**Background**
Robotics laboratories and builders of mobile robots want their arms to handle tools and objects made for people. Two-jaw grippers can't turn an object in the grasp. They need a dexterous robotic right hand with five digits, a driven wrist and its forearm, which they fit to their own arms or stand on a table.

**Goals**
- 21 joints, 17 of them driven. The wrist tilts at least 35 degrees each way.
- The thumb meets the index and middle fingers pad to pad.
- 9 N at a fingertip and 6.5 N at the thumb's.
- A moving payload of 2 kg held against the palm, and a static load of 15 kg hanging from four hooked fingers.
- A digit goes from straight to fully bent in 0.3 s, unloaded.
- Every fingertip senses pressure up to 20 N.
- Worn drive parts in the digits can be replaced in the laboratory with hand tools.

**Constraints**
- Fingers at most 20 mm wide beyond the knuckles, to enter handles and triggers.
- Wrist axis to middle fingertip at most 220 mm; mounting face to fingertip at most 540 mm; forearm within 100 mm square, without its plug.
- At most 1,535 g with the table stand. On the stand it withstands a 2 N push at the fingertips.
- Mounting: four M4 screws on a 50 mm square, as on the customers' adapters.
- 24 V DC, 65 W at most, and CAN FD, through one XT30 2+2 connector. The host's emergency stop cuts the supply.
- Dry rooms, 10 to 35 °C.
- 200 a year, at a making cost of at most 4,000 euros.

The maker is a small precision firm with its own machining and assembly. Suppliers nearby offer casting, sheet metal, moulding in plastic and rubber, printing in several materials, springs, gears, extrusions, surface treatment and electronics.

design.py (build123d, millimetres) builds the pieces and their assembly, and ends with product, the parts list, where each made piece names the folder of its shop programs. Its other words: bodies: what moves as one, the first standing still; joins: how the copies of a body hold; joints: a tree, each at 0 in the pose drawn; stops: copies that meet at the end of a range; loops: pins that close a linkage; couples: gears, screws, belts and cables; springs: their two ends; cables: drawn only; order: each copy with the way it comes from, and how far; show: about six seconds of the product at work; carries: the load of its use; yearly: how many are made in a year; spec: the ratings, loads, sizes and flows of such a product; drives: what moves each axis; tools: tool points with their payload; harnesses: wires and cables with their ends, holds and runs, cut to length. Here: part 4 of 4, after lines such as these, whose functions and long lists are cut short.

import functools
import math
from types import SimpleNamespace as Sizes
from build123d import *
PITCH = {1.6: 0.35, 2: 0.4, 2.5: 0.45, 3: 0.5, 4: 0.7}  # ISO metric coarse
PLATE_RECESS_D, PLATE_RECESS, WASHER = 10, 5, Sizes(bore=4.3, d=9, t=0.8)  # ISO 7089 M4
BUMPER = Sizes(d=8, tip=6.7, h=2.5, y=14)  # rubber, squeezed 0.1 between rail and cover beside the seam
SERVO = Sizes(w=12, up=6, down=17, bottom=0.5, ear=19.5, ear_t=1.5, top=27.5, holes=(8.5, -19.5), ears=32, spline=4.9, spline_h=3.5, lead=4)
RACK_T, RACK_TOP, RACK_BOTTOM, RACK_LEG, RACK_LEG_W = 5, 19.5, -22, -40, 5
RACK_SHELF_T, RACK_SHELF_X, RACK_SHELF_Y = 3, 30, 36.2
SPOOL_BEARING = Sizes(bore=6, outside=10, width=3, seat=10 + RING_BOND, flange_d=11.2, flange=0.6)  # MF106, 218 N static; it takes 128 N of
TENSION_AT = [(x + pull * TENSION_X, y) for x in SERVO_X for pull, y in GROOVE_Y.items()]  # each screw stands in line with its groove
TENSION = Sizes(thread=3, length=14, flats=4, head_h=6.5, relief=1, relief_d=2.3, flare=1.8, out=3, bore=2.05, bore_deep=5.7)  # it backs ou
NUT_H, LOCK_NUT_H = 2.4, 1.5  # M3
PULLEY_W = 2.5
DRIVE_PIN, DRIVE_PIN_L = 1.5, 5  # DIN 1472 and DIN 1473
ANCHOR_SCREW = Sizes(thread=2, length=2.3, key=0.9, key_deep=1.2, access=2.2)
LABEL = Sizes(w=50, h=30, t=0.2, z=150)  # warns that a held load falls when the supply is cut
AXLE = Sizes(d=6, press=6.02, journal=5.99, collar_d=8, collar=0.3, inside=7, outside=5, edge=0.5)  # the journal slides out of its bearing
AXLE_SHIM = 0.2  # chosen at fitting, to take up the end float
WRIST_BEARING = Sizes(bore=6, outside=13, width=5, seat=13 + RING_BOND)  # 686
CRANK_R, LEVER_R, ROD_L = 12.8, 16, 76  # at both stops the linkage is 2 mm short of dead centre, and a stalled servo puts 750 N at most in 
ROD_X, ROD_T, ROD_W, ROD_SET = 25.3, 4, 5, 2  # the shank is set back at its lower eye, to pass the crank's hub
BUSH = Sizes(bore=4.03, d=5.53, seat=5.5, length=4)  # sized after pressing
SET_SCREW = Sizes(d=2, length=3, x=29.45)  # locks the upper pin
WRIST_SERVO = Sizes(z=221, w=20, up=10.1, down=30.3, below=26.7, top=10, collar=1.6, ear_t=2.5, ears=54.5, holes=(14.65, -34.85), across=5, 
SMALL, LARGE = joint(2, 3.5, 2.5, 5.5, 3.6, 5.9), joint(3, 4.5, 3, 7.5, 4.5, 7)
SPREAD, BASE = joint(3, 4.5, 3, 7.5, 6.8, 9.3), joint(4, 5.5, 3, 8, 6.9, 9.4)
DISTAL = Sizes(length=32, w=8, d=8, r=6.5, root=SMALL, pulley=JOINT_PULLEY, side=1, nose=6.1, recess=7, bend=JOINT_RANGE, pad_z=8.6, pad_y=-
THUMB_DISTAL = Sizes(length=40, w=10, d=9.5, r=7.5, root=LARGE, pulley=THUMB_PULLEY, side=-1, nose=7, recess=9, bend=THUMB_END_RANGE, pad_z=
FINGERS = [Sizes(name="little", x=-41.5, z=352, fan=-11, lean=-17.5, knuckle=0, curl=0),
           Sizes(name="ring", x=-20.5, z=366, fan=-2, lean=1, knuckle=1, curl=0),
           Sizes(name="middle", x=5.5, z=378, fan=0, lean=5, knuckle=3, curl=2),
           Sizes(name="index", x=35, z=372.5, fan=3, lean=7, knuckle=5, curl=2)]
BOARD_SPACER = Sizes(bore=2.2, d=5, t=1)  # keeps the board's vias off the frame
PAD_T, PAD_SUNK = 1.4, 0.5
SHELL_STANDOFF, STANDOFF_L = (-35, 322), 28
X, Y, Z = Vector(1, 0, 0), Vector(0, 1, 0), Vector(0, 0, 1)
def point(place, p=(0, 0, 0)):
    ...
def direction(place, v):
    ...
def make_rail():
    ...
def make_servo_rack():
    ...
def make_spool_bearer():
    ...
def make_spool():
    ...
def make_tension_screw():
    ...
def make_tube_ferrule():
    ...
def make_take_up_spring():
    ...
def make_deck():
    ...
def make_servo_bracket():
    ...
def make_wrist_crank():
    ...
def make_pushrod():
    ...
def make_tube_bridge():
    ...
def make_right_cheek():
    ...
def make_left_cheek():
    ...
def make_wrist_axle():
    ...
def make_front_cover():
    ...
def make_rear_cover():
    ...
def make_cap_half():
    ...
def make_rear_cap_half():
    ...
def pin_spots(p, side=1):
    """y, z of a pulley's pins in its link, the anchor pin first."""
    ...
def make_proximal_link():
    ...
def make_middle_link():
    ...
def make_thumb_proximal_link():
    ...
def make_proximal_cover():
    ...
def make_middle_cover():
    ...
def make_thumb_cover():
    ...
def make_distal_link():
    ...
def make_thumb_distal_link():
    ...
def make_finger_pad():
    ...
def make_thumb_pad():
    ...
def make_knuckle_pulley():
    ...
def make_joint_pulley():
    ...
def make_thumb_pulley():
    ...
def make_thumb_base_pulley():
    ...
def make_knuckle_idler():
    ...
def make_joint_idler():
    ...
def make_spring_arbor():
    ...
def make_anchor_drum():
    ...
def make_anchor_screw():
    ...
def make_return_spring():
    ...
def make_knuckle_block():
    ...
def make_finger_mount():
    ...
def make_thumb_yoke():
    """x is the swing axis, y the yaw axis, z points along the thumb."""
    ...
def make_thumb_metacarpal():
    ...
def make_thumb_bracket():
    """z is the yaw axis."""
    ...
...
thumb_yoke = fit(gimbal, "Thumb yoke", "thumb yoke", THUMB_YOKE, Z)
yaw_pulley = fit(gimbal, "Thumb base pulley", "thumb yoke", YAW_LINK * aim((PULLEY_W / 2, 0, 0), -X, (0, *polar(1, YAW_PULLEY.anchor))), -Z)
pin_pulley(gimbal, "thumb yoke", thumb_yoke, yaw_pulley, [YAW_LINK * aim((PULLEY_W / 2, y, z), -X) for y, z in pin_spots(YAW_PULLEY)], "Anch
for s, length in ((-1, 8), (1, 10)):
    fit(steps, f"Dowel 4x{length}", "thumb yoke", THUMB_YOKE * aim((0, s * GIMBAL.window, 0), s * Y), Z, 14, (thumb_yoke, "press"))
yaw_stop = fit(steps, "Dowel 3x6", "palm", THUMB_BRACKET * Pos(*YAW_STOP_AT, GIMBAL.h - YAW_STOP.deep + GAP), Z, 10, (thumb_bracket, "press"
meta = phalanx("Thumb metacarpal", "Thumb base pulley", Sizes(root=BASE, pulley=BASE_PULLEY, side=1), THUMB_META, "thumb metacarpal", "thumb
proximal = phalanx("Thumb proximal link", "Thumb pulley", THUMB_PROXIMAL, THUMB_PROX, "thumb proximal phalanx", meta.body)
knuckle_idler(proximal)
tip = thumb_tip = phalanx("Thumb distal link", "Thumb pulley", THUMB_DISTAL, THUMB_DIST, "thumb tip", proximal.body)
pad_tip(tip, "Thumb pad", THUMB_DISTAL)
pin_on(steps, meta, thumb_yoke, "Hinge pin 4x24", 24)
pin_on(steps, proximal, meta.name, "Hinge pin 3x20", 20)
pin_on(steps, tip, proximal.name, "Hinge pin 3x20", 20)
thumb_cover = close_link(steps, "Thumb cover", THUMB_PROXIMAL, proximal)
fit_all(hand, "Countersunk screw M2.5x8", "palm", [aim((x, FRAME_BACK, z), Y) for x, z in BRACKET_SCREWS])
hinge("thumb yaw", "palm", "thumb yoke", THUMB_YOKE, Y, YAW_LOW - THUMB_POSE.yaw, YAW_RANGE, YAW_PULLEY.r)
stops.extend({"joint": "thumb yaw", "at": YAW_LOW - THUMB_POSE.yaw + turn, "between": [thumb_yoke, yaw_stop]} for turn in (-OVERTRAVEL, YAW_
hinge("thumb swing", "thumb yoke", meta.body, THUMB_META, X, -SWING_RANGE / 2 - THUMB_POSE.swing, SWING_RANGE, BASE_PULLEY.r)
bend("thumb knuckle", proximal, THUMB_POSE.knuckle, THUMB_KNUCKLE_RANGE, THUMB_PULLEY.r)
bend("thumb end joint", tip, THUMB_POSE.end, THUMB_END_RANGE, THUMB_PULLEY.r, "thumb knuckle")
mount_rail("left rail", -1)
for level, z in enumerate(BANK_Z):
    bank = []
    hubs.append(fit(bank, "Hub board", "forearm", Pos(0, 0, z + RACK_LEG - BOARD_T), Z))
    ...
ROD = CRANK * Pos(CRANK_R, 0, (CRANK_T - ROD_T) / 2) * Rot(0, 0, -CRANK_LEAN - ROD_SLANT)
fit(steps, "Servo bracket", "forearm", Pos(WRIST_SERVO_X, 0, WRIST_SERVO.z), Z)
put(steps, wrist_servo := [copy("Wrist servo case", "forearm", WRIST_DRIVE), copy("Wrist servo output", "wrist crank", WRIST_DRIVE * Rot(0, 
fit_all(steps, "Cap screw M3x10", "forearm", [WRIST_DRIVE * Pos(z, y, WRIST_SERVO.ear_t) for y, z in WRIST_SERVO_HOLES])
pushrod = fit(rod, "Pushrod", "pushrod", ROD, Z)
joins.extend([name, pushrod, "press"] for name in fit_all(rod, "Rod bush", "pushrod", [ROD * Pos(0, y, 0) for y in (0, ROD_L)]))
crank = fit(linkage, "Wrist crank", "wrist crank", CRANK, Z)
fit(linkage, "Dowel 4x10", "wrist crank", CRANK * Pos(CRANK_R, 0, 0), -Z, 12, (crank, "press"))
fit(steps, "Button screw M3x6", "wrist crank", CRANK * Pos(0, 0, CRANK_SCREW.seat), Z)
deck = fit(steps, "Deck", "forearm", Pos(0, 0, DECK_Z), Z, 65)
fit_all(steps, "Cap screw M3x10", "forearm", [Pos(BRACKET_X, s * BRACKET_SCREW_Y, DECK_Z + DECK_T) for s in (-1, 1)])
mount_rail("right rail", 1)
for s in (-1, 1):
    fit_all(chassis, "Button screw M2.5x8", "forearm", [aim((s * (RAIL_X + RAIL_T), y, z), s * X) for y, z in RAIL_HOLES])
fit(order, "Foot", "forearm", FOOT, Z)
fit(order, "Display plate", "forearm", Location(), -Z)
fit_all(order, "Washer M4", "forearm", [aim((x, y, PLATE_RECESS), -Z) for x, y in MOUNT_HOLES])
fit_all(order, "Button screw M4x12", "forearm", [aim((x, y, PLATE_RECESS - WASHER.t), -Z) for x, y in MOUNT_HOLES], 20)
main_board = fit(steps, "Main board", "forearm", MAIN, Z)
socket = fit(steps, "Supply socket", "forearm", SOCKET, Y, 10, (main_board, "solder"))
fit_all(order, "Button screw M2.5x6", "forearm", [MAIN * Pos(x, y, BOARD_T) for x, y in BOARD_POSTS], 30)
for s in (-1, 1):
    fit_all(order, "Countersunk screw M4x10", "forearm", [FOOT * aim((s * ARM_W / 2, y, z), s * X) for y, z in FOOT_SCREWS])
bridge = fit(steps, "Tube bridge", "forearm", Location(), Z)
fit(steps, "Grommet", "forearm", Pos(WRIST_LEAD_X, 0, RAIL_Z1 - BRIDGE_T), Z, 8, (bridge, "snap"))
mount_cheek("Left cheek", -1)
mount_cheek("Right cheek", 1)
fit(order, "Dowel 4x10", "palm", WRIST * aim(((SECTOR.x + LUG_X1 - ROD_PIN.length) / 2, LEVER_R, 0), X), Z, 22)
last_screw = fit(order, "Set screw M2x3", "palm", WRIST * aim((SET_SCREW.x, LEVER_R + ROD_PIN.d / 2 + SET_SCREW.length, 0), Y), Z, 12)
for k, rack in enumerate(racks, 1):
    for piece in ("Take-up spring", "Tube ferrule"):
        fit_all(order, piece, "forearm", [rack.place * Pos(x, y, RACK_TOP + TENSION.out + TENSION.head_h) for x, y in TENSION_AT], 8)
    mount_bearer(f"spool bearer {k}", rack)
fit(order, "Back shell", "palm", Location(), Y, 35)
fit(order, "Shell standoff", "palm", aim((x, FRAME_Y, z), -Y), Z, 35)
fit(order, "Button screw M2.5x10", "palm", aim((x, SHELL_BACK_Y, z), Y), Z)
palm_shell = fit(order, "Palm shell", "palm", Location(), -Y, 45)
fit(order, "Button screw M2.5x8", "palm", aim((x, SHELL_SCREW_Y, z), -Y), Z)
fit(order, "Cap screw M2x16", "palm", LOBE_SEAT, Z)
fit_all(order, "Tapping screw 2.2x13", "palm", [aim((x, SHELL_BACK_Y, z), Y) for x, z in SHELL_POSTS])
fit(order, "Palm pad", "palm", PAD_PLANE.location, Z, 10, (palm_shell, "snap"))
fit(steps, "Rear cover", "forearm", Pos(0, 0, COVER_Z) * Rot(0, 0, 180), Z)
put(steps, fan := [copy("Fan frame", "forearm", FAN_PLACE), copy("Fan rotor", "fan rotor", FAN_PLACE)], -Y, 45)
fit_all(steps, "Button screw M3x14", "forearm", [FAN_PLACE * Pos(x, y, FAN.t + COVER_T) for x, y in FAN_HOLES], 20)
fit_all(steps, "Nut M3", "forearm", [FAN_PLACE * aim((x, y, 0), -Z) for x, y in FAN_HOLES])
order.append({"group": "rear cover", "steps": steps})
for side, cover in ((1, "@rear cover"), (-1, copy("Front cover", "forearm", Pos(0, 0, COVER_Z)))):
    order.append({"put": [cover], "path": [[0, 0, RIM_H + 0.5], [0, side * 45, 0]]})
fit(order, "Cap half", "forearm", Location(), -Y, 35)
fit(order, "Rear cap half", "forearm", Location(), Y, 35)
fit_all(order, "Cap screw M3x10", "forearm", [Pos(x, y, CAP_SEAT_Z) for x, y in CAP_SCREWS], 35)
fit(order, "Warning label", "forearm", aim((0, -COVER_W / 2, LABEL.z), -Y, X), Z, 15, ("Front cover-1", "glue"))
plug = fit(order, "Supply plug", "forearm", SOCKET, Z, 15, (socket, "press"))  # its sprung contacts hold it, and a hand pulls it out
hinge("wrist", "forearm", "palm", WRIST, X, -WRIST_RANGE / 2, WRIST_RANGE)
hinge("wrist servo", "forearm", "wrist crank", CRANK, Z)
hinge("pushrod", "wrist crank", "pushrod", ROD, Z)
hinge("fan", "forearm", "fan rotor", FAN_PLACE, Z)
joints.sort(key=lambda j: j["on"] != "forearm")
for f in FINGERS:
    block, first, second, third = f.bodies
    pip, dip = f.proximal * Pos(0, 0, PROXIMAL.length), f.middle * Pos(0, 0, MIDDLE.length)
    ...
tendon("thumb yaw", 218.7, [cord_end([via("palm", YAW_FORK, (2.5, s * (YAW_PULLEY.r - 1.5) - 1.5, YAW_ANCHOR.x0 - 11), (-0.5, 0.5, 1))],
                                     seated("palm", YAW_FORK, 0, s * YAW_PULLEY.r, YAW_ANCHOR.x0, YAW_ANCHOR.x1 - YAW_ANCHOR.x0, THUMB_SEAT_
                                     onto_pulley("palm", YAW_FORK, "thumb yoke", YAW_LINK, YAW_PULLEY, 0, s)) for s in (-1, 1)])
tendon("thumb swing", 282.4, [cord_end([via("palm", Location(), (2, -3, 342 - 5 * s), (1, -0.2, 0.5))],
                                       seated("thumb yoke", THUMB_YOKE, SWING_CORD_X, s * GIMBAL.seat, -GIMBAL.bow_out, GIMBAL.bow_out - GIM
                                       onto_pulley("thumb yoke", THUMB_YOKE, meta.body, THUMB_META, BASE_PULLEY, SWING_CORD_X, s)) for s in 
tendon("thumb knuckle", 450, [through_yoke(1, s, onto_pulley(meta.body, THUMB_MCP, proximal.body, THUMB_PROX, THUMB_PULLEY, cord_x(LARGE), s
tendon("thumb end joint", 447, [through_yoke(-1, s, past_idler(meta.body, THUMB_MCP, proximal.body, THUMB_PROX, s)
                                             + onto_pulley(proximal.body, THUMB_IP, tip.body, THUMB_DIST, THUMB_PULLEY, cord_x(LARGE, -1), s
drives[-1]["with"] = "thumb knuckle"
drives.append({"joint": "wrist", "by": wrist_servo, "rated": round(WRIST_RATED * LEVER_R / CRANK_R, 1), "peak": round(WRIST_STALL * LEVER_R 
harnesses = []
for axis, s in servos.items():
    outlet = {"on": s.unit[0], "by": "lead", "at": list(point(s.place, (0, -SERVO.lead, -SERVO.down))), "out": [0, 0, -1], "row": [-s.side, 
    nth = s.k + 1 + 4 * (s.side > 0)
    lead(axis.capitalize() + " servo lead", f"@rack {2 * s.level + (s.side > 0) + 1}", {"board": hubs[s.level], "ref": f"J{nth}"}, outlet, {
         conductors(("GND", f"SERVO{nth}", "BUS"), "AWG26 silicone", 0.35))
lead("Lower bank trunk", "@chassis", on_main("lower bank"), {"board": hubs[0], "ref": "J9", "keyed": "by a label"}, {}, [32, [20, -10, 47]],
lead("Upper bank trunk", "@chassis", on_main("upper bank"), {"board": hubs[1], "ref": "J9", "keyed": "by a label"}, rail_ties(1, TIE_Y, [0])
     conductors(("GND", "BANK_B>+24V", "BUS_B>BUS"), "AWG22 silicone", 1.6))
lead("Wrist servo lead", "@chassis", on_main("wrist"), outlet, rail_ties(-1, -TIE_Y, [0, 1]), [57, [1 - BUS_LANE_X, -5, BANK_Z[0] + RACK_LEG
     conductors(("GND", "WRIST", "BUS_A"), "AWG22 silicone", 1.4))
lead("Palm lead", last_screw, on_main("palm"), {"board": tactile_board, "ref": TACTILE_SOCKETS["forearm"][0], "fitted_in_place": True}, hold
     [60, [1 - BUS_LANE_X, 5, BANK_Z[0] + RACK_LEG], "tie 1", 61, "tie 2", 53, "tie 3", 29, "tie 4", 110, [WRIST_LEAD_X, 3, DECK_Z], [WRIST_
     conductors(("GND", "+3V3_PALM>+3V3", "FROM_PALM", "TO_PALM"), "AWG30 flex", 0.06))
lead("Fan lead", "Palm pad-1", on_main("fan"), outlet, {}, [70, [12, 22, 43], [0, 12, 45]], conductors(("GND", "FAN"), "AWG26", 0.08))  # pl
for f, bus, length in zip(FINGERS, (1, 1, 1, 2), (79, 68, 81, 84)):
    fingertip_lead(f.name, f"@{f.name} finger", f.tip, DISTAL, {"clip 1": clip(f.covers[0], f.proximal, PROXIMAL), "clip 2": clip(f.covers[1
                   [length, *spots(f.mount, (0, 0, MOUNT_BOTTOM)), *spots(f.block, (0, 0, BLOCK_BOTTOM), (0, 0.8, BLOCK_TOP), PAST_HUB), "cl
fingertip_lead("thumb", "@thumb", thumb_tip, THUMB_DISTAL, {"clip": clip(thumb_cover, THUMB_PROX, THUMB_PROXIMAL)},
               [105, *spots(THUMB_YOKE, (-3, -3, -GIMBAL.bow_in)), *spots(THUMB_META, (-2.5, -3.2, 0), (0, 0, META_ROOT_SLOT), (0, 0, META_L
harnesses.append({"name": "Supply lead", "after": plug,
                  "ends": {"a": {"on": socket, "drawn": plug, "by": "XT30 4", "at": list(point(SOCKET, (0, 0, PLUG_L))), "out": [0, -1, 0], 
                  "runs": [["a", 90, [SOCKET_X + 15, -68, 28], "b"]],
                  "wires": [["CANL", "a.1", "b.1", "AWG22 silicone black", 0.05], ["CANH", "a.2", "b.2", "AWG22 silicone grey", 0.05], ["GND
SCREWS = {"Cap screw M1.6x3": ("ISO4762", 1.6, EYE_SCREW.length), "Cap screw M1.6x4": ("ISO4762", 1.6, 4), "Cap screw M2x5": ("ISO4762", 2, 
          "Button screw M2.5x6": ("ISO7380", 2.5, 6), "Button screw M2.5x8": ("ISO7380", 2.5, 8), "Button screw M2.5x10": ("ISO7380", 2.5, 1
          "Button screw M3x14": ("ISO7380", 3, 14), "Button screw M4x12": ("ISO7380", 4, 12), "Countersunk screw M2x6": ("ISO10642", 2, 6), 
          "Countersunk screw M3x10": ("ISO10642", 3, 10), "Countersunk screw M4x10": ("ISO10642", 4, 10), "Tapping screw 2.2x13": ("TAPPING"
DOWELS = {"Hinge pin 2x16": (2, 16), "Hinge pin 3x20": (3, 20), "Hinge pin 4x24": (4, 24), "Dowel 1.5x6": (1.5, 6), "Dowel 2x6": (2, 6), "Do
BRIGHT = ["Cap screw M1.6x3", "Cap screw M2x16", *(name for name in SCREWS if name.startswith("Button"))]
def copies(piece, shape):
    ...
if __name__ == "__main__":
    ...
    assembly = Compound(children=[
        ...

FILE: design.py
        *copies("Rail", make_rail()),  # Rail
        *copies("Servo rack", make_servo_rack()),  # Servo rack
        *copies("Spool", make_spool()),  # Spool
        *copies("Spool bearer", make_spool_bearer()),  # Spool bearer
        *copies("Tension screw", make_tension_screw()),  # Tension screw
        *copies("Tube ferrule", make_tube_ferrule()),  # Tube ferrule
        *copies("Take-up spring", make_take_up_spring()),  # Take-up spring
        *copies("Deck", make_deck()),  # Deck
        *copies("Servo bracket", make_servo_bracket()),  # Servo bracket
        *copies("Wrist crank", make_wrist_crank()),  # Wrist crank
        *copies("Pushrod", make_pushrod()),  # Pushrod
        *copies("Tube bridge", make_tube_bridge()),  # Tube bridge
        *copies("Left cheek", make_left_cheek()),  # Left cheek
        *copies("Right cheek", make_right_cheek()),  # Right cheek
        *copies("Wrist axle", make_wrist_axle()),  # Wrist axle
        *copies("Front cover", make_front_cover()),  # Front cover
        *copies("Rear cover", make_rear_cover()),  # Rear cover
        *copies("Cap half", make_cap_half()),  # Cap half
        *copies("Rear cap half", make_rear_cap_half()),  # Rear cap half
        *copies("Wrist yoke", make_wrist_yoke()),  # Wrist yoke
        *copies("Palm frame", make_palm_frame()),  # Palm frame
        *copies("Palm shell", make_palm_shell()),  # Palm shell
        *copies("Back shell", make_back_shell()),  # Back shell
        *copies("Palm pad", make_palm_pad()),  # Palm pad
        *copies("Finger mount", make_finger_mount()),  # Finger mount
        *copies("Knuckle block", make_knuckle_block()),  # Knuckle block
        *copies("Finger proximal link", make_proximal_link()),  # Finger proximal link
        *copies("Finger middle link", make_middle_link()),  # Finger middle link
        *copies("Finger distal link", make_distal_link()),  # Finger distal link
        *copies("Proximal cover", make_proximal_cover()),  # Proximal cover
        *copies("Middle cover", make_middle_cover()),  # Middle cover
        *copies("Finger pad", make_finger_pad()),  # Finger pad
        *copies("Thumb bracket", make_thumb_bracket()),  # Thumb bracket
        *copies("Thumb yoke", make_thumb_yoke()),  # Thumb yoke
        *copies("Thumb metacarpal", make_thumb_metacarpal()),  # Thumb metacarpal
        *copies("Thumb proximal link", make_thumb_proximal_link()),  # Thumb proximal link
        *copies("Thumb distal link", make_thumb_distal_link()),  # Thumb distal link
        *copies("Thumb cover", make_thumb_cover()),  # Thumb cover
        *copies("Thumb pad", make_thumb_pad()),  # Thumb pad
        *copies("Knuckle pulley", make_knuckle_pulley()),  # Knuckle pulley
        *copies("Joint pulley", make_joint_pulley()),  # Joint pulley
        *copies("Thumb pulley", make_thumb_pulley()),  # Thumb pulley
        *copies("Thumb base pulley", make_thumb_base_pulley()),  # Thumb base pulley
        *copies("Knuckle idler", make_knuckle_idler()),  # Knuckle idler
        *copies("Joint idler", make_joint_idler()),  # Joint idler
        *copies("Spring arbor", make_spring_arbor()),  # Spring arbor
        *copies("Anchor drum", make_anchor_drum()),  # Anchor drum
        *copies("Anchor screw", make_anchor_screw()),  # Anchor screw
        *copies("Return spring", make_return_spring()),  # Return spring
        *copies("Main board", make_main_board()),  # Main board
        *copies("Hub board", make_hub_board()),  # Hub board
        *copies("Tactile board", make_tactile_board()),  # Tactile board
        *copies("Digit servo case", make_digit_servo_case()),  # Digit servo case
        *copies("Digit servo output", make_digit_servo_output()),  # Digit servo output
        *copies("Wrist servo case", make_wrist_servo_case()),  # Wrist servo case
        *copies("Wrist servo output", make_wrist_servo_output()),  # Wrist servo output
        *copies("Joint bush", make_flanged_bush(SMALL)),  # Joint bush
        *copies("Knuckle bush", make_flanged_bush(LARGE)),  # Knuckle bush
        *copies("Thumb bush", make_flanged_bush(BASE)),  # Thumb bush
        *copies("Wrist bearing outer ring", make_outer_ring(WRIST_BEARING)),  # Wrist bearing outer ring
        *copies("Wrist bearing inner ring", make_inner_ring(WRIST_BEARING)),  # Wrist bearing inner ring
        *copies("Spool bearing outer ring", make_outer_ring(SPOOL_BEARING, flanged=True)),  # Spool bearing outer ring
        *copies("Spool bearing inner ring", make_inner_ring(SPOOL_BEARING)),  # Spool bearing inner ring
        *copies("Fan frame", make_fan_frame()),  # Fan frame
        *copies("Fan rotor", make_fan_rotor()),  # Fan rotor
        *copies("Axle shim", make_sleeve(AXLE.d + 0.1, AXLE.collar_d, AXLE_SHIM)),  # Axle shim
        *copies("Cap screw M1.6x3", make_screw(*SCREWS["Cap screw M1.6x3"])),  # Cap screw M1.6x3
        *copies("Cap screw M1.6x4", make_screw(*SCREWS["Cap screw M1.6x4"])),  # Cap screw M1.6x4
        *copies("Cap screw M2x5", make_screw(*SCREWS["Cap screw M2x5"])),  # Cap screw M2x5
        *copies("Cap screw M2x16", make_screw(*SCREWS["Cap screw M2x16"])),  # Cap screw M2x16
        *copies("Cap screw M3x10", make_screw(*SCREWS["Cap screw M3x10"])),  # Cap screw M3x10
        *copies("Button screw M2.5x6", make_screw(*SCREWS["Button screw M2.5x6"])),  # Button screw M2.5x6
        *copies("Button screw M2.5x8", make_screw(*SCREWS["Button screw M2.5x8"])),  # Button screw M2.5x8
        *copies("Button screw M2.5x10", make_screw(*SCREWS["Button screw M2.5x10"])),  # Button screw M2.5x10
        *copies("Button screw M3x6", make_screw(*SCREWS["Button screw M3x6"])),  # Button screw M3x6
        *copies("Button screw M3x14", make_screw(*SCREWS["Button screw M3x14"])),  # Button screw M3x14
        *copies("Button screw M4x12", make_screw(*SCREWS["Button screw M4x12"])),  # Button screw M4x12
        *copies("Countersunk screw M2x6", make_screw(*SCREWS["Countersunk screw M2x6"])),  # Countersunk screw M2x6
        *copies("Countersunk screw M2.5x8", make_screw(*SCREWS["Countersunk screw M2.5x8"])),  # Countersunk screw M2.5x8
        *copies("Countersunk screw M3x10", make_screw(*SCREWS["Countersunk screw M3x10"])),  # Countersunk screw M3x10
        *copies("Countersunk screw M4x10", make_screw(*SCREWS["Countersunk screw M4x10"])),  # Countersunk screw M4x10
        *copies("Clinch nut M4", make_clinch_nut()),  # Clinch nut M4
        *copies("Washer M4", make_sleeve(WASHER.bore, WASHER.d, WASHER.t)),  # Washer M4
        *copies("Tapping screw 2.2x13", make_screw(*SCREWS["Tapping screw 2.2x13"])),  # Tapping screw 2.2x13
        *copies("Hinge pin 2x16", make_dowel(*DOWELS["Hinge pin 2x16"])),  # Hinge pin 2x16
        *copies("Hinge pin 3x20", make_dowel(*DOWELS["Hinge pin 3x20"])),  # Hinge pin 3x20
        *copies("Hinge pin 4x24", make_dowel(*DOWELS["Hinge pin 4x24"])),  # Hinge pin 4x24
        *copies("Dowel 1.5x6", make_dowel(*DOWELS["Dowel 1.5x6"])),  # Dowel 1.5x6
        *copies("Dowel 2x6", make_dowel(*DOWELS["Dowel 2x6"])),  # Dowel 2x6
        *copies("Dowel 3x6", make_dowel(*DOWELS["Dowel 3x6"])),  # Dowel 3x6
        *copies("Dowel 4x8", make_dowel(*DOWELS["Dowel 4x8"])),  # Dowel 4x8
        *copies("Dowel 4x10", make_dowel(*DOWELS["Dowel 4x10"])),  # Dowel 4x10
        *copies("Anchor pin", make_dowel(DRIVE_PIN, DRIVE_PIN_L)),  # Anchor pin
        *copies("Drive pin", make_dowel(DRIVE_PIN, DRIVE_PIN_L)),  # Drive pin
        *copies("Board spacer", make_sleeve(BOARD_SPACER.bore, BOARD_SPACER.d, BOARD_SPACER.t)),  # Board spacer
        *copies("Grommet", make_grommet()),  # Grommet
        *copies("Bumper", make_bumper()),  # Bumper
        *copies("Lock nut M3", make_nut(LOCK_NUT_H)),  # Lock nut M3
        *copies("Nut M3", make_nut(NUT_H)),  # Nut M3
        *copies("Set screw M2x3", make_set_screw(SET_SCREW.d, SET_SCREW.length)),  # Set screw M2x3
        *copies("Rod bush", make_sleeve(BUSH.bore, BUSH.d, BUSH.length)),  # Rod bush
        *copies("Shell standoff", make_standoff()),  # Shell standoff
        *copies("Tactile array", make_tactile_array()),  # Tactile array
        *copies("Supply socket", make_socket()),  # Supply socket
        *copies("Supply plug", make_plug()),  # Supply plug
        *copies("Warning label", make_warning_label()),  # Warning label
    ])

BLACK, NYLON, PAD_GREY = "#2b2b2e anodised aluminium", "#2f2f32 plastic", "#5c5c60 rubber"
AL6061, AL7075 = "aluminium 6061-T6", "aluminium 7075-T6"
DIGIT_SERVO = "bus servo 20 g, 12 V, coreless motor, steel gears 275:1, 12-bit magnetic encoder, 0.75 N m, 125 rpm"
LARGE_SERVO = "bus servo standard 75 g, 12 V, coreless motor, steel gears, 12-bit magnetic encoder, 4.9 N m, 75 rpm"
AXIAL_FAN = "axial fan 40 x 40 x 10, 12 V, 11 m3/h"


def made(folder, material, finish, **more):
    return {"folder": folder, "material": material, "finish": finish, **more}


def thread(male, d, start, end):
    return {"male": male, "d": d, "pitch": PITCH[d], "from": start, "to": end}


def output_thread(top, d):
    return [thread(False, d, [0, 0, top], [0, 0, top - 5])]


def anchor_thread(k):
    return [thread(False, ANCHOR_SCREW.thread, *[[k.side * x, *pin_spots(k.pulley)[0]] for x in (k.root.outer, k.root.inner)])]


OPEN = {d["joint"]: 0 for d in drives}
FIST = {**{f"{f.name} knuckle": 70 - f.knuckle for f in FINGERS}, **{f"{f.name} middle joint": 65 - f.curl for f in FINGERS}}
TOGETHER = {f"{f.name} spread": lean - f.lean for f, lean in zip(FINGERS, (-5, 0, 0, -3))}
PINCH = {"index spread": -13, "index knuckle": 81, "index middle joint": 1, "thumb yaw": 63, "thumb swing": 22, "thumb knuckle": -40.2, "thumb end joint": 0}
PINCH_MIDDLE = {**OPEN, "middle spread": -11, "middle knuckle": 84, "middle middle joint": -2, "thumb yaw": 70, "thumb swing": 4, "thumb knuckle": -10.3, "thumb end joint": -2}

product = {
    "name": "Dexterous robot hand, tendon-driven, with forearm",
    "yearly": 200,
    "pieces": {
        "Display plate": made("display_plate", "acrylic", "white plastic"),
        "Foot": made("foot", AL6061, BLACK),
        "Rail": made("rail", AL6061, "aluminium"),
        "Servo rack": made("servo_rack", AL6061, "aluminium", threads=[thread(False, 3, [x, y, RACK_TOP], [x, y, RACK_TOP - RACK_SHELF_T]) for x, y in TENSION_AT]),
        "Spool": made("spool", AL7075, "aluminium"),
        "Spool bearer": made("spool_bearer", AL6061, "aluminium"),
        "Tension screw": made("tension_screw", AL7075, "aluminium", threads=[thread(True, 3, [0, 0, -TENSION.relief], [0, 0, -TENSION.length])]),
        "Tube ferrule": made("tube_ferrule", AL7075, "aluminium"),
        "Take-up spring": made("take_up_spring", "spring steel", "steel"),
        "Deck": made("deck", AL6061, "aluminium"),
        "Servo bracket": made("servo_bracket", AL6061, "aluminium"),
        "Wrist crank": made("wrist_crank", AL7075, "aluminium"),
        "Pushrod": made("pushrod", AL7075, BLACK),
        "Tube bridge": made("tube_bridge", AL6061, BLACK),
        "Left cheek": made("left_cheek", AL6061, BLACK),
        "Right cheek": made("right_cheek", AL6061, BLACK),
        "Wrist axle": made("wrist_axle", "stainless steel 303", "stainless steel"),
        "Front cover": made("front_cover", "aluminium 5052-H32", "#3524b4 paint"),
        "Rear cover": made("rear_cover", "aluminium 5052-H32", "#1e1e24 paint"),
        "Cap half": made("cap_half", "PA12", NYLON),
        "Rear cap half": made("rear_cap_half", "PA12", NYLON),
        "Wrist yoke": made("wrist_yoke", AL7075, BLACK),
        "Palm frame": made("palm_frame", AL7075, BLACK),
        "Palm shell": made("palm_shell", "PA12", "#39393d plastic"),
        "Back shell": made("back_shell", "PA12", "#39393d plastic"),
        "Palm pad": made("palm_pad", "silicone", "#434347 rubber"),
        "Finger mount": made("finger_mount", AL7075, BLACK),
        "Knuckle block": made("knuckle_block", AL7075, BLACK),
        "Finger proximal link": made("proximal_link", AL7075, BLACK),
        "Finger middle link": made("middle_link", AL7075, BLACK),
        "Finger distal link": made("distal_link", "PA12", NYLON, threads=anchor_thread(DISTAL)),
        "Proximal cover": made("proximal_cover", "PA12", NYLON),
        "Middle cover": made("middle_cover", "PA12", NYLON),
        "Finger pad": made("finger_pad", "silicone", PAD_GREY),
        "Thumb bracket": made("thumb_bracket", AL7075, BLACK),
        "Thumb yoke": made("thumb_yoke", AL7075, BLACK),
        "Thumb metacarpal": made("thumb_metacarpal", AL7075, BLACK),
        "Thumb proximal link": made("thumb_proximal_link", AL7075, BLACK),
        "Thumb distal link": made("thumb_distal_link", "PA12", NYLON, threads=anchor_thread(THUMB_DISTAL)),
        "Thumb cover": made("thumb_cover", "PA12", NYLON),
        "Thumb pad": made("thumb_pad", "silicone", PAD_GREY),
        "Knuckle pulley": made("knuckle_pulley", AL7075, BLACK),
        "Joint pulley": made("joint_pulley", AL7075, BLACK),
        "Thumb pulley": made("thumb_pulley", AL7075, "aluminium"),
        "Thumb base pulley": made("thumb_base_pulley", AL7075, BLACK),
        "Knuckle idler": made("knuckle_idler", "brass C360", "brass"),
        "Joint idler": made("joint_idler", "acetal (POM)", "black plastic"),
        "Spring arbor": made("spring_arbor", "acetal (POM)", "black plastic"),
        "Anchor drum": made("anchor_drum", "brass C360", "brass"),
        "Anchor screw": made("anchor_screw", "alloy steel 42CrMo4", "blackened steel", threads=[thread(True, ANCHOR_SCREW.thread, [0, 0, PULLEY_W + ANCHOR_SCREW.length], [0, 0, PULLEY_W])]),
        "Return spring": made("return_spring", "stainless spring steel 301", "stainless steel", flexible=True),
        "Main board": made("main_board", "FR4", "green plastic"),
        "Hub board": made("hub_board", "FR4", "green plastic"),
        "Tactile board": made("tactile_board", "FR4", "green plastic"),
        "Digit servo case": {"bought": DIGIT_SERVO, "material": "aluminium", "finish": "black paint", "grams": 19.4},
        "Digit servo output": {"bought": DIGIT_SERVO, "material": "steel", "finish": "steel", "grams": 0.6, "threads": output_thread(SERVO.top - SERVO.ear + SERVO.spline_h, 2)},
        "Wrist servo case": {"bought": LARGE_SERVO, "material": "aluminium", "finish": "black paint", "grams": 74.1},
        "Wrist servo output": {"bought": LARGE_SERVO, "material": "steel", "finish": "steel", "grams": 0.9, "threads": output_thread(WRIST_SERVO.top + WRIST_SERVO.collar + WRIST_SERVO.spline_h, 3)},
        **{BUSHES[j.pin]: {"bought": f"flanged plain bush {j.pin} x {j.seat} x {j.length}, flange {j.flange_d}, plastic", "material": "filled pa6 with solid lubricant", "finish": "dark grey plastic"} for j in (SMALL, LARGE, BASE)},
        **{f"Wrist bearing {ring} ring": {"bought": "BEARING 686"} for ring in ("outer", "inner")},
        **{f"Spool bearing {ring} ring": {"bought": "flanged ball bearing MF106ZZ, 6 x 10 x 3", "material": "bearing steel", "finish": "steel", "grams": grams} for ring, grams in (("outer", 0.5), ("inner", 0.27))},
        "Fan frame": {"bought": AXIAL_FAN, "material": "pbt, glass-filled", "finish": "black plastic", "grams": 9.9},
        "Fan rotor": {"bought": AXIAL_FAN, "material": "pbt, glass-filled, on a steel ring magnet", "finish": "dark grey plastic", "grams": 6.8},
        **{name: {"bought": f"{standard} {'M' * (standard != 'TAPPING')}{d}x{length}", "finish": "stainless steel" if name in BRIGHT else "blackened steel"} for name, (standard, d, length) in SCREWS.items()},
        "Cap screw M3x10": {"bought": "ISO4762 M3x10", "material": "alloy steel, class 12.9", "finish": "blackened steel"},  # two of them take 2.4 kN each when the wrist stalls at a stop
        **{name: {"bought": f"hardened dowel pin {d} m6 x {length}, steel, ISO 8734", "material": "hardened steel", "finish": "blackened steel"} for name, (d, length) in DOWELS.items()},
        "Anchor pin": {"bought": f"grooved pin {DRIVE_PIN} x {DRIVE_PIN_L}, half-length grooves, DIN 1472", "material": "steel", "finish": "blackened steel"},
        "Drive pin": {"bought": f"grooved pin {DRIVE_PIN} x {DRIVE_PIN_L}, full-length grooves, DIN 1473", "material": "steel", "finish": "blackened steel"},
        "Axle shim": {"bought": f"shim ring {AXLE.d} x {AXLE.collar_d} x {AXLE_SHIM}, steel", "material": "steel", "finish": "steel"},
        "Clinch nut M4": {"bought": "CLINCH M4"},
        "Bumper": {"bought": f"FOOT {BUMPER.d}x{BUMPER.h}", "material": "rubber", "finish": "black rubber"},
        "Washer M4": {"bought": "ISO7089 M4"},
        "Board spacer": {"bought": "round spacer 2.2 x 5 x 1, aluminium", "material": "aluminium", "finish": "aluminium"},
        "Grommet": {"bought": "rubber grommet for a 4 mm hole in 2 mm sheet, bore 2.4", "material": "rubber", "finish": "black rubber"},
        "Lock nut M3": {"bought": "ISO4035 M3"},
        "Nut M3": {"bought": "ISO4032 M3"},
        "Set screw M2x3": {"bought": "ISO4026 M2x3", "finish": "blackened steel"},
        "Rod bush": {"bought": "wrapped composite bush 4 x 5.5 x 4", "material": "mild steel strip with sintered bronze and PTFE lining", "finish": "steel", "grams": 0.34},
        "Shell standoff": {"bought": f"hexagon standoff M2.5 x {STANDOFF_L}, aluminium", "material": "aluminium", "finish": "aluminium", "threads": [thread(False, 2.5, [0, 0, 0], [0, 0, STANDOFF_L])]},
        "Tactile array": {"bought": "piezoresistive tactile sensor 6 x 12 cells, 20 N, with I2C readout of settable address and lead, 3.3 V", "material": "polyimide", "finish": "#b8742a plastic", "grams": 0.4},
        "Supply socket": {"bought": "XT30 2+2 board socket, right angle, 24 V supply and CAN FD", "material": "PA6", "finish": "black plastic", "grams": 1.5},
        "Supply plug": {"bought": "XT30 2+2 cable plug", "material": "PA6", "finish": "black plastic", "grams": 2},
        "Warning label": {"bought": f"printed warning label {LABEL.w} x {LABEL.h}, self-adhesive", "material": "polyester", "finish": "#e8b800 plastic", "grams": 0.4},
    },
    "bodies": bodies,
    "joins": joins,
    "joints": joints,
    "stops": stops,
    "loops": [{"between": ["pushrod", "palm"], "at": list(point(ROD, (0, ROD_L, ROD_T / 2))), "axis": [1, 0, 0]}],
    "couples": couples,
    "drives": drives,
    "springs": springs,
    "tools": [{"on": "Palm pad-1", "at": list(PAD_PLANE.from_local_coords((-8, 348, PAD_T))), "payload_kg": 2}],

    # The 15 kg static load hangs along the forearm in four hooked fingers, with the foot bolted to an arm: 0.71 N m at each knuckle and 2 N m at the wrist.
    "carries": [{"on": [f"Finger proximal link-{k + 1}" for k in range(4)], "newtons": 150}],
    # Rails: 24 V from the XT30 2+2 through a 5 A fuse, reverse-polarity MOSFET, surge clamp and shunt; the host's emergency stop cuts it (the socket has no stop line).
    # All three 12 V converters lie behind a MOSFET that only the running controller holds on; in reset, or when its watchdog trips, the servos go limp.
    # The controller reads the shunt, and lowers the servos' torque limits so that the hand draws no more than 2.7 A, and 1.9 A (ten flexors at their rating) once a servo reports 70 C.
    # 24 V through a 3 A fuse to each hub board, whose 12 V 5 A converter feeds eight digit servos (0.35 A rated, 1.1 A at stall), each through a 1.1 A resettable fuse.
    # 12 V 5 A from the main board's converter through a 4 A fuse to the wrist servo (1.4 A rated, 4.2 A at stall). Each servo holds its driver and encoder, on a three-wire bus lead.
    # The same rail feeds the fan (0.08 A) through a 0.2 A resettable fuse. With half its free flow the forearm sheds 2.7 W/K: 17 K at 46 W, 24 K at 65 W.
    # Each 12 V rail has a chopper that turns up to 10 W of braking power into heat from 13.1 V. The servos have no holding brakes.
    # 5 V from a converter of its own before that MOSFET, and 3.3 V, 0.1 A: CAN transceiver and controller.
    # A second 3.3 V regulator, proof against shorts, feeds the palm lead (0.06 A): the tactile board with its five fingertip leads.
    "cables": cables,
    "harnesses": harnesses,
    "order": order,
    "show": [{"move": TOGETHER, "seconds": 0.4}, {"move": {**FIST, "thumb knuckle": -45, "thumb swing": -10, "thumb end joint": 45}, "seconds": 0.8}, {"move": {"wrist": 35}, "seconds": 0.6},
             {"move": {"wrist": -30}, "seconds": 0.8}, {"move": OPEN, "seconds": 0.7}, {"move": PINCH, "seconds": 1}, {"move": {**OPEN, "thumb yaw": 60, "thumb knuckle": -30}, "seconds": 0.6},
             {"move": PINCH_MIDDLE, "seconds": 0.8}, {"move": OPEN, "seconds": 0.8}],
    "spec": {"grams": 1535,
             "volts": 24, "watts": 65, "loads": [{"on": "Finger pad-3", "newtons": 9, "way": [0, 1, 0]}, {"on": "Thumb pad-1", "newtons": 6.5, "way": list(direction(THUMB_DIST, Y))},
                                                 {"on": "Finger proximal link-3", "newtons": 150 / 4, "way": [0, 1, 0]}]},
}
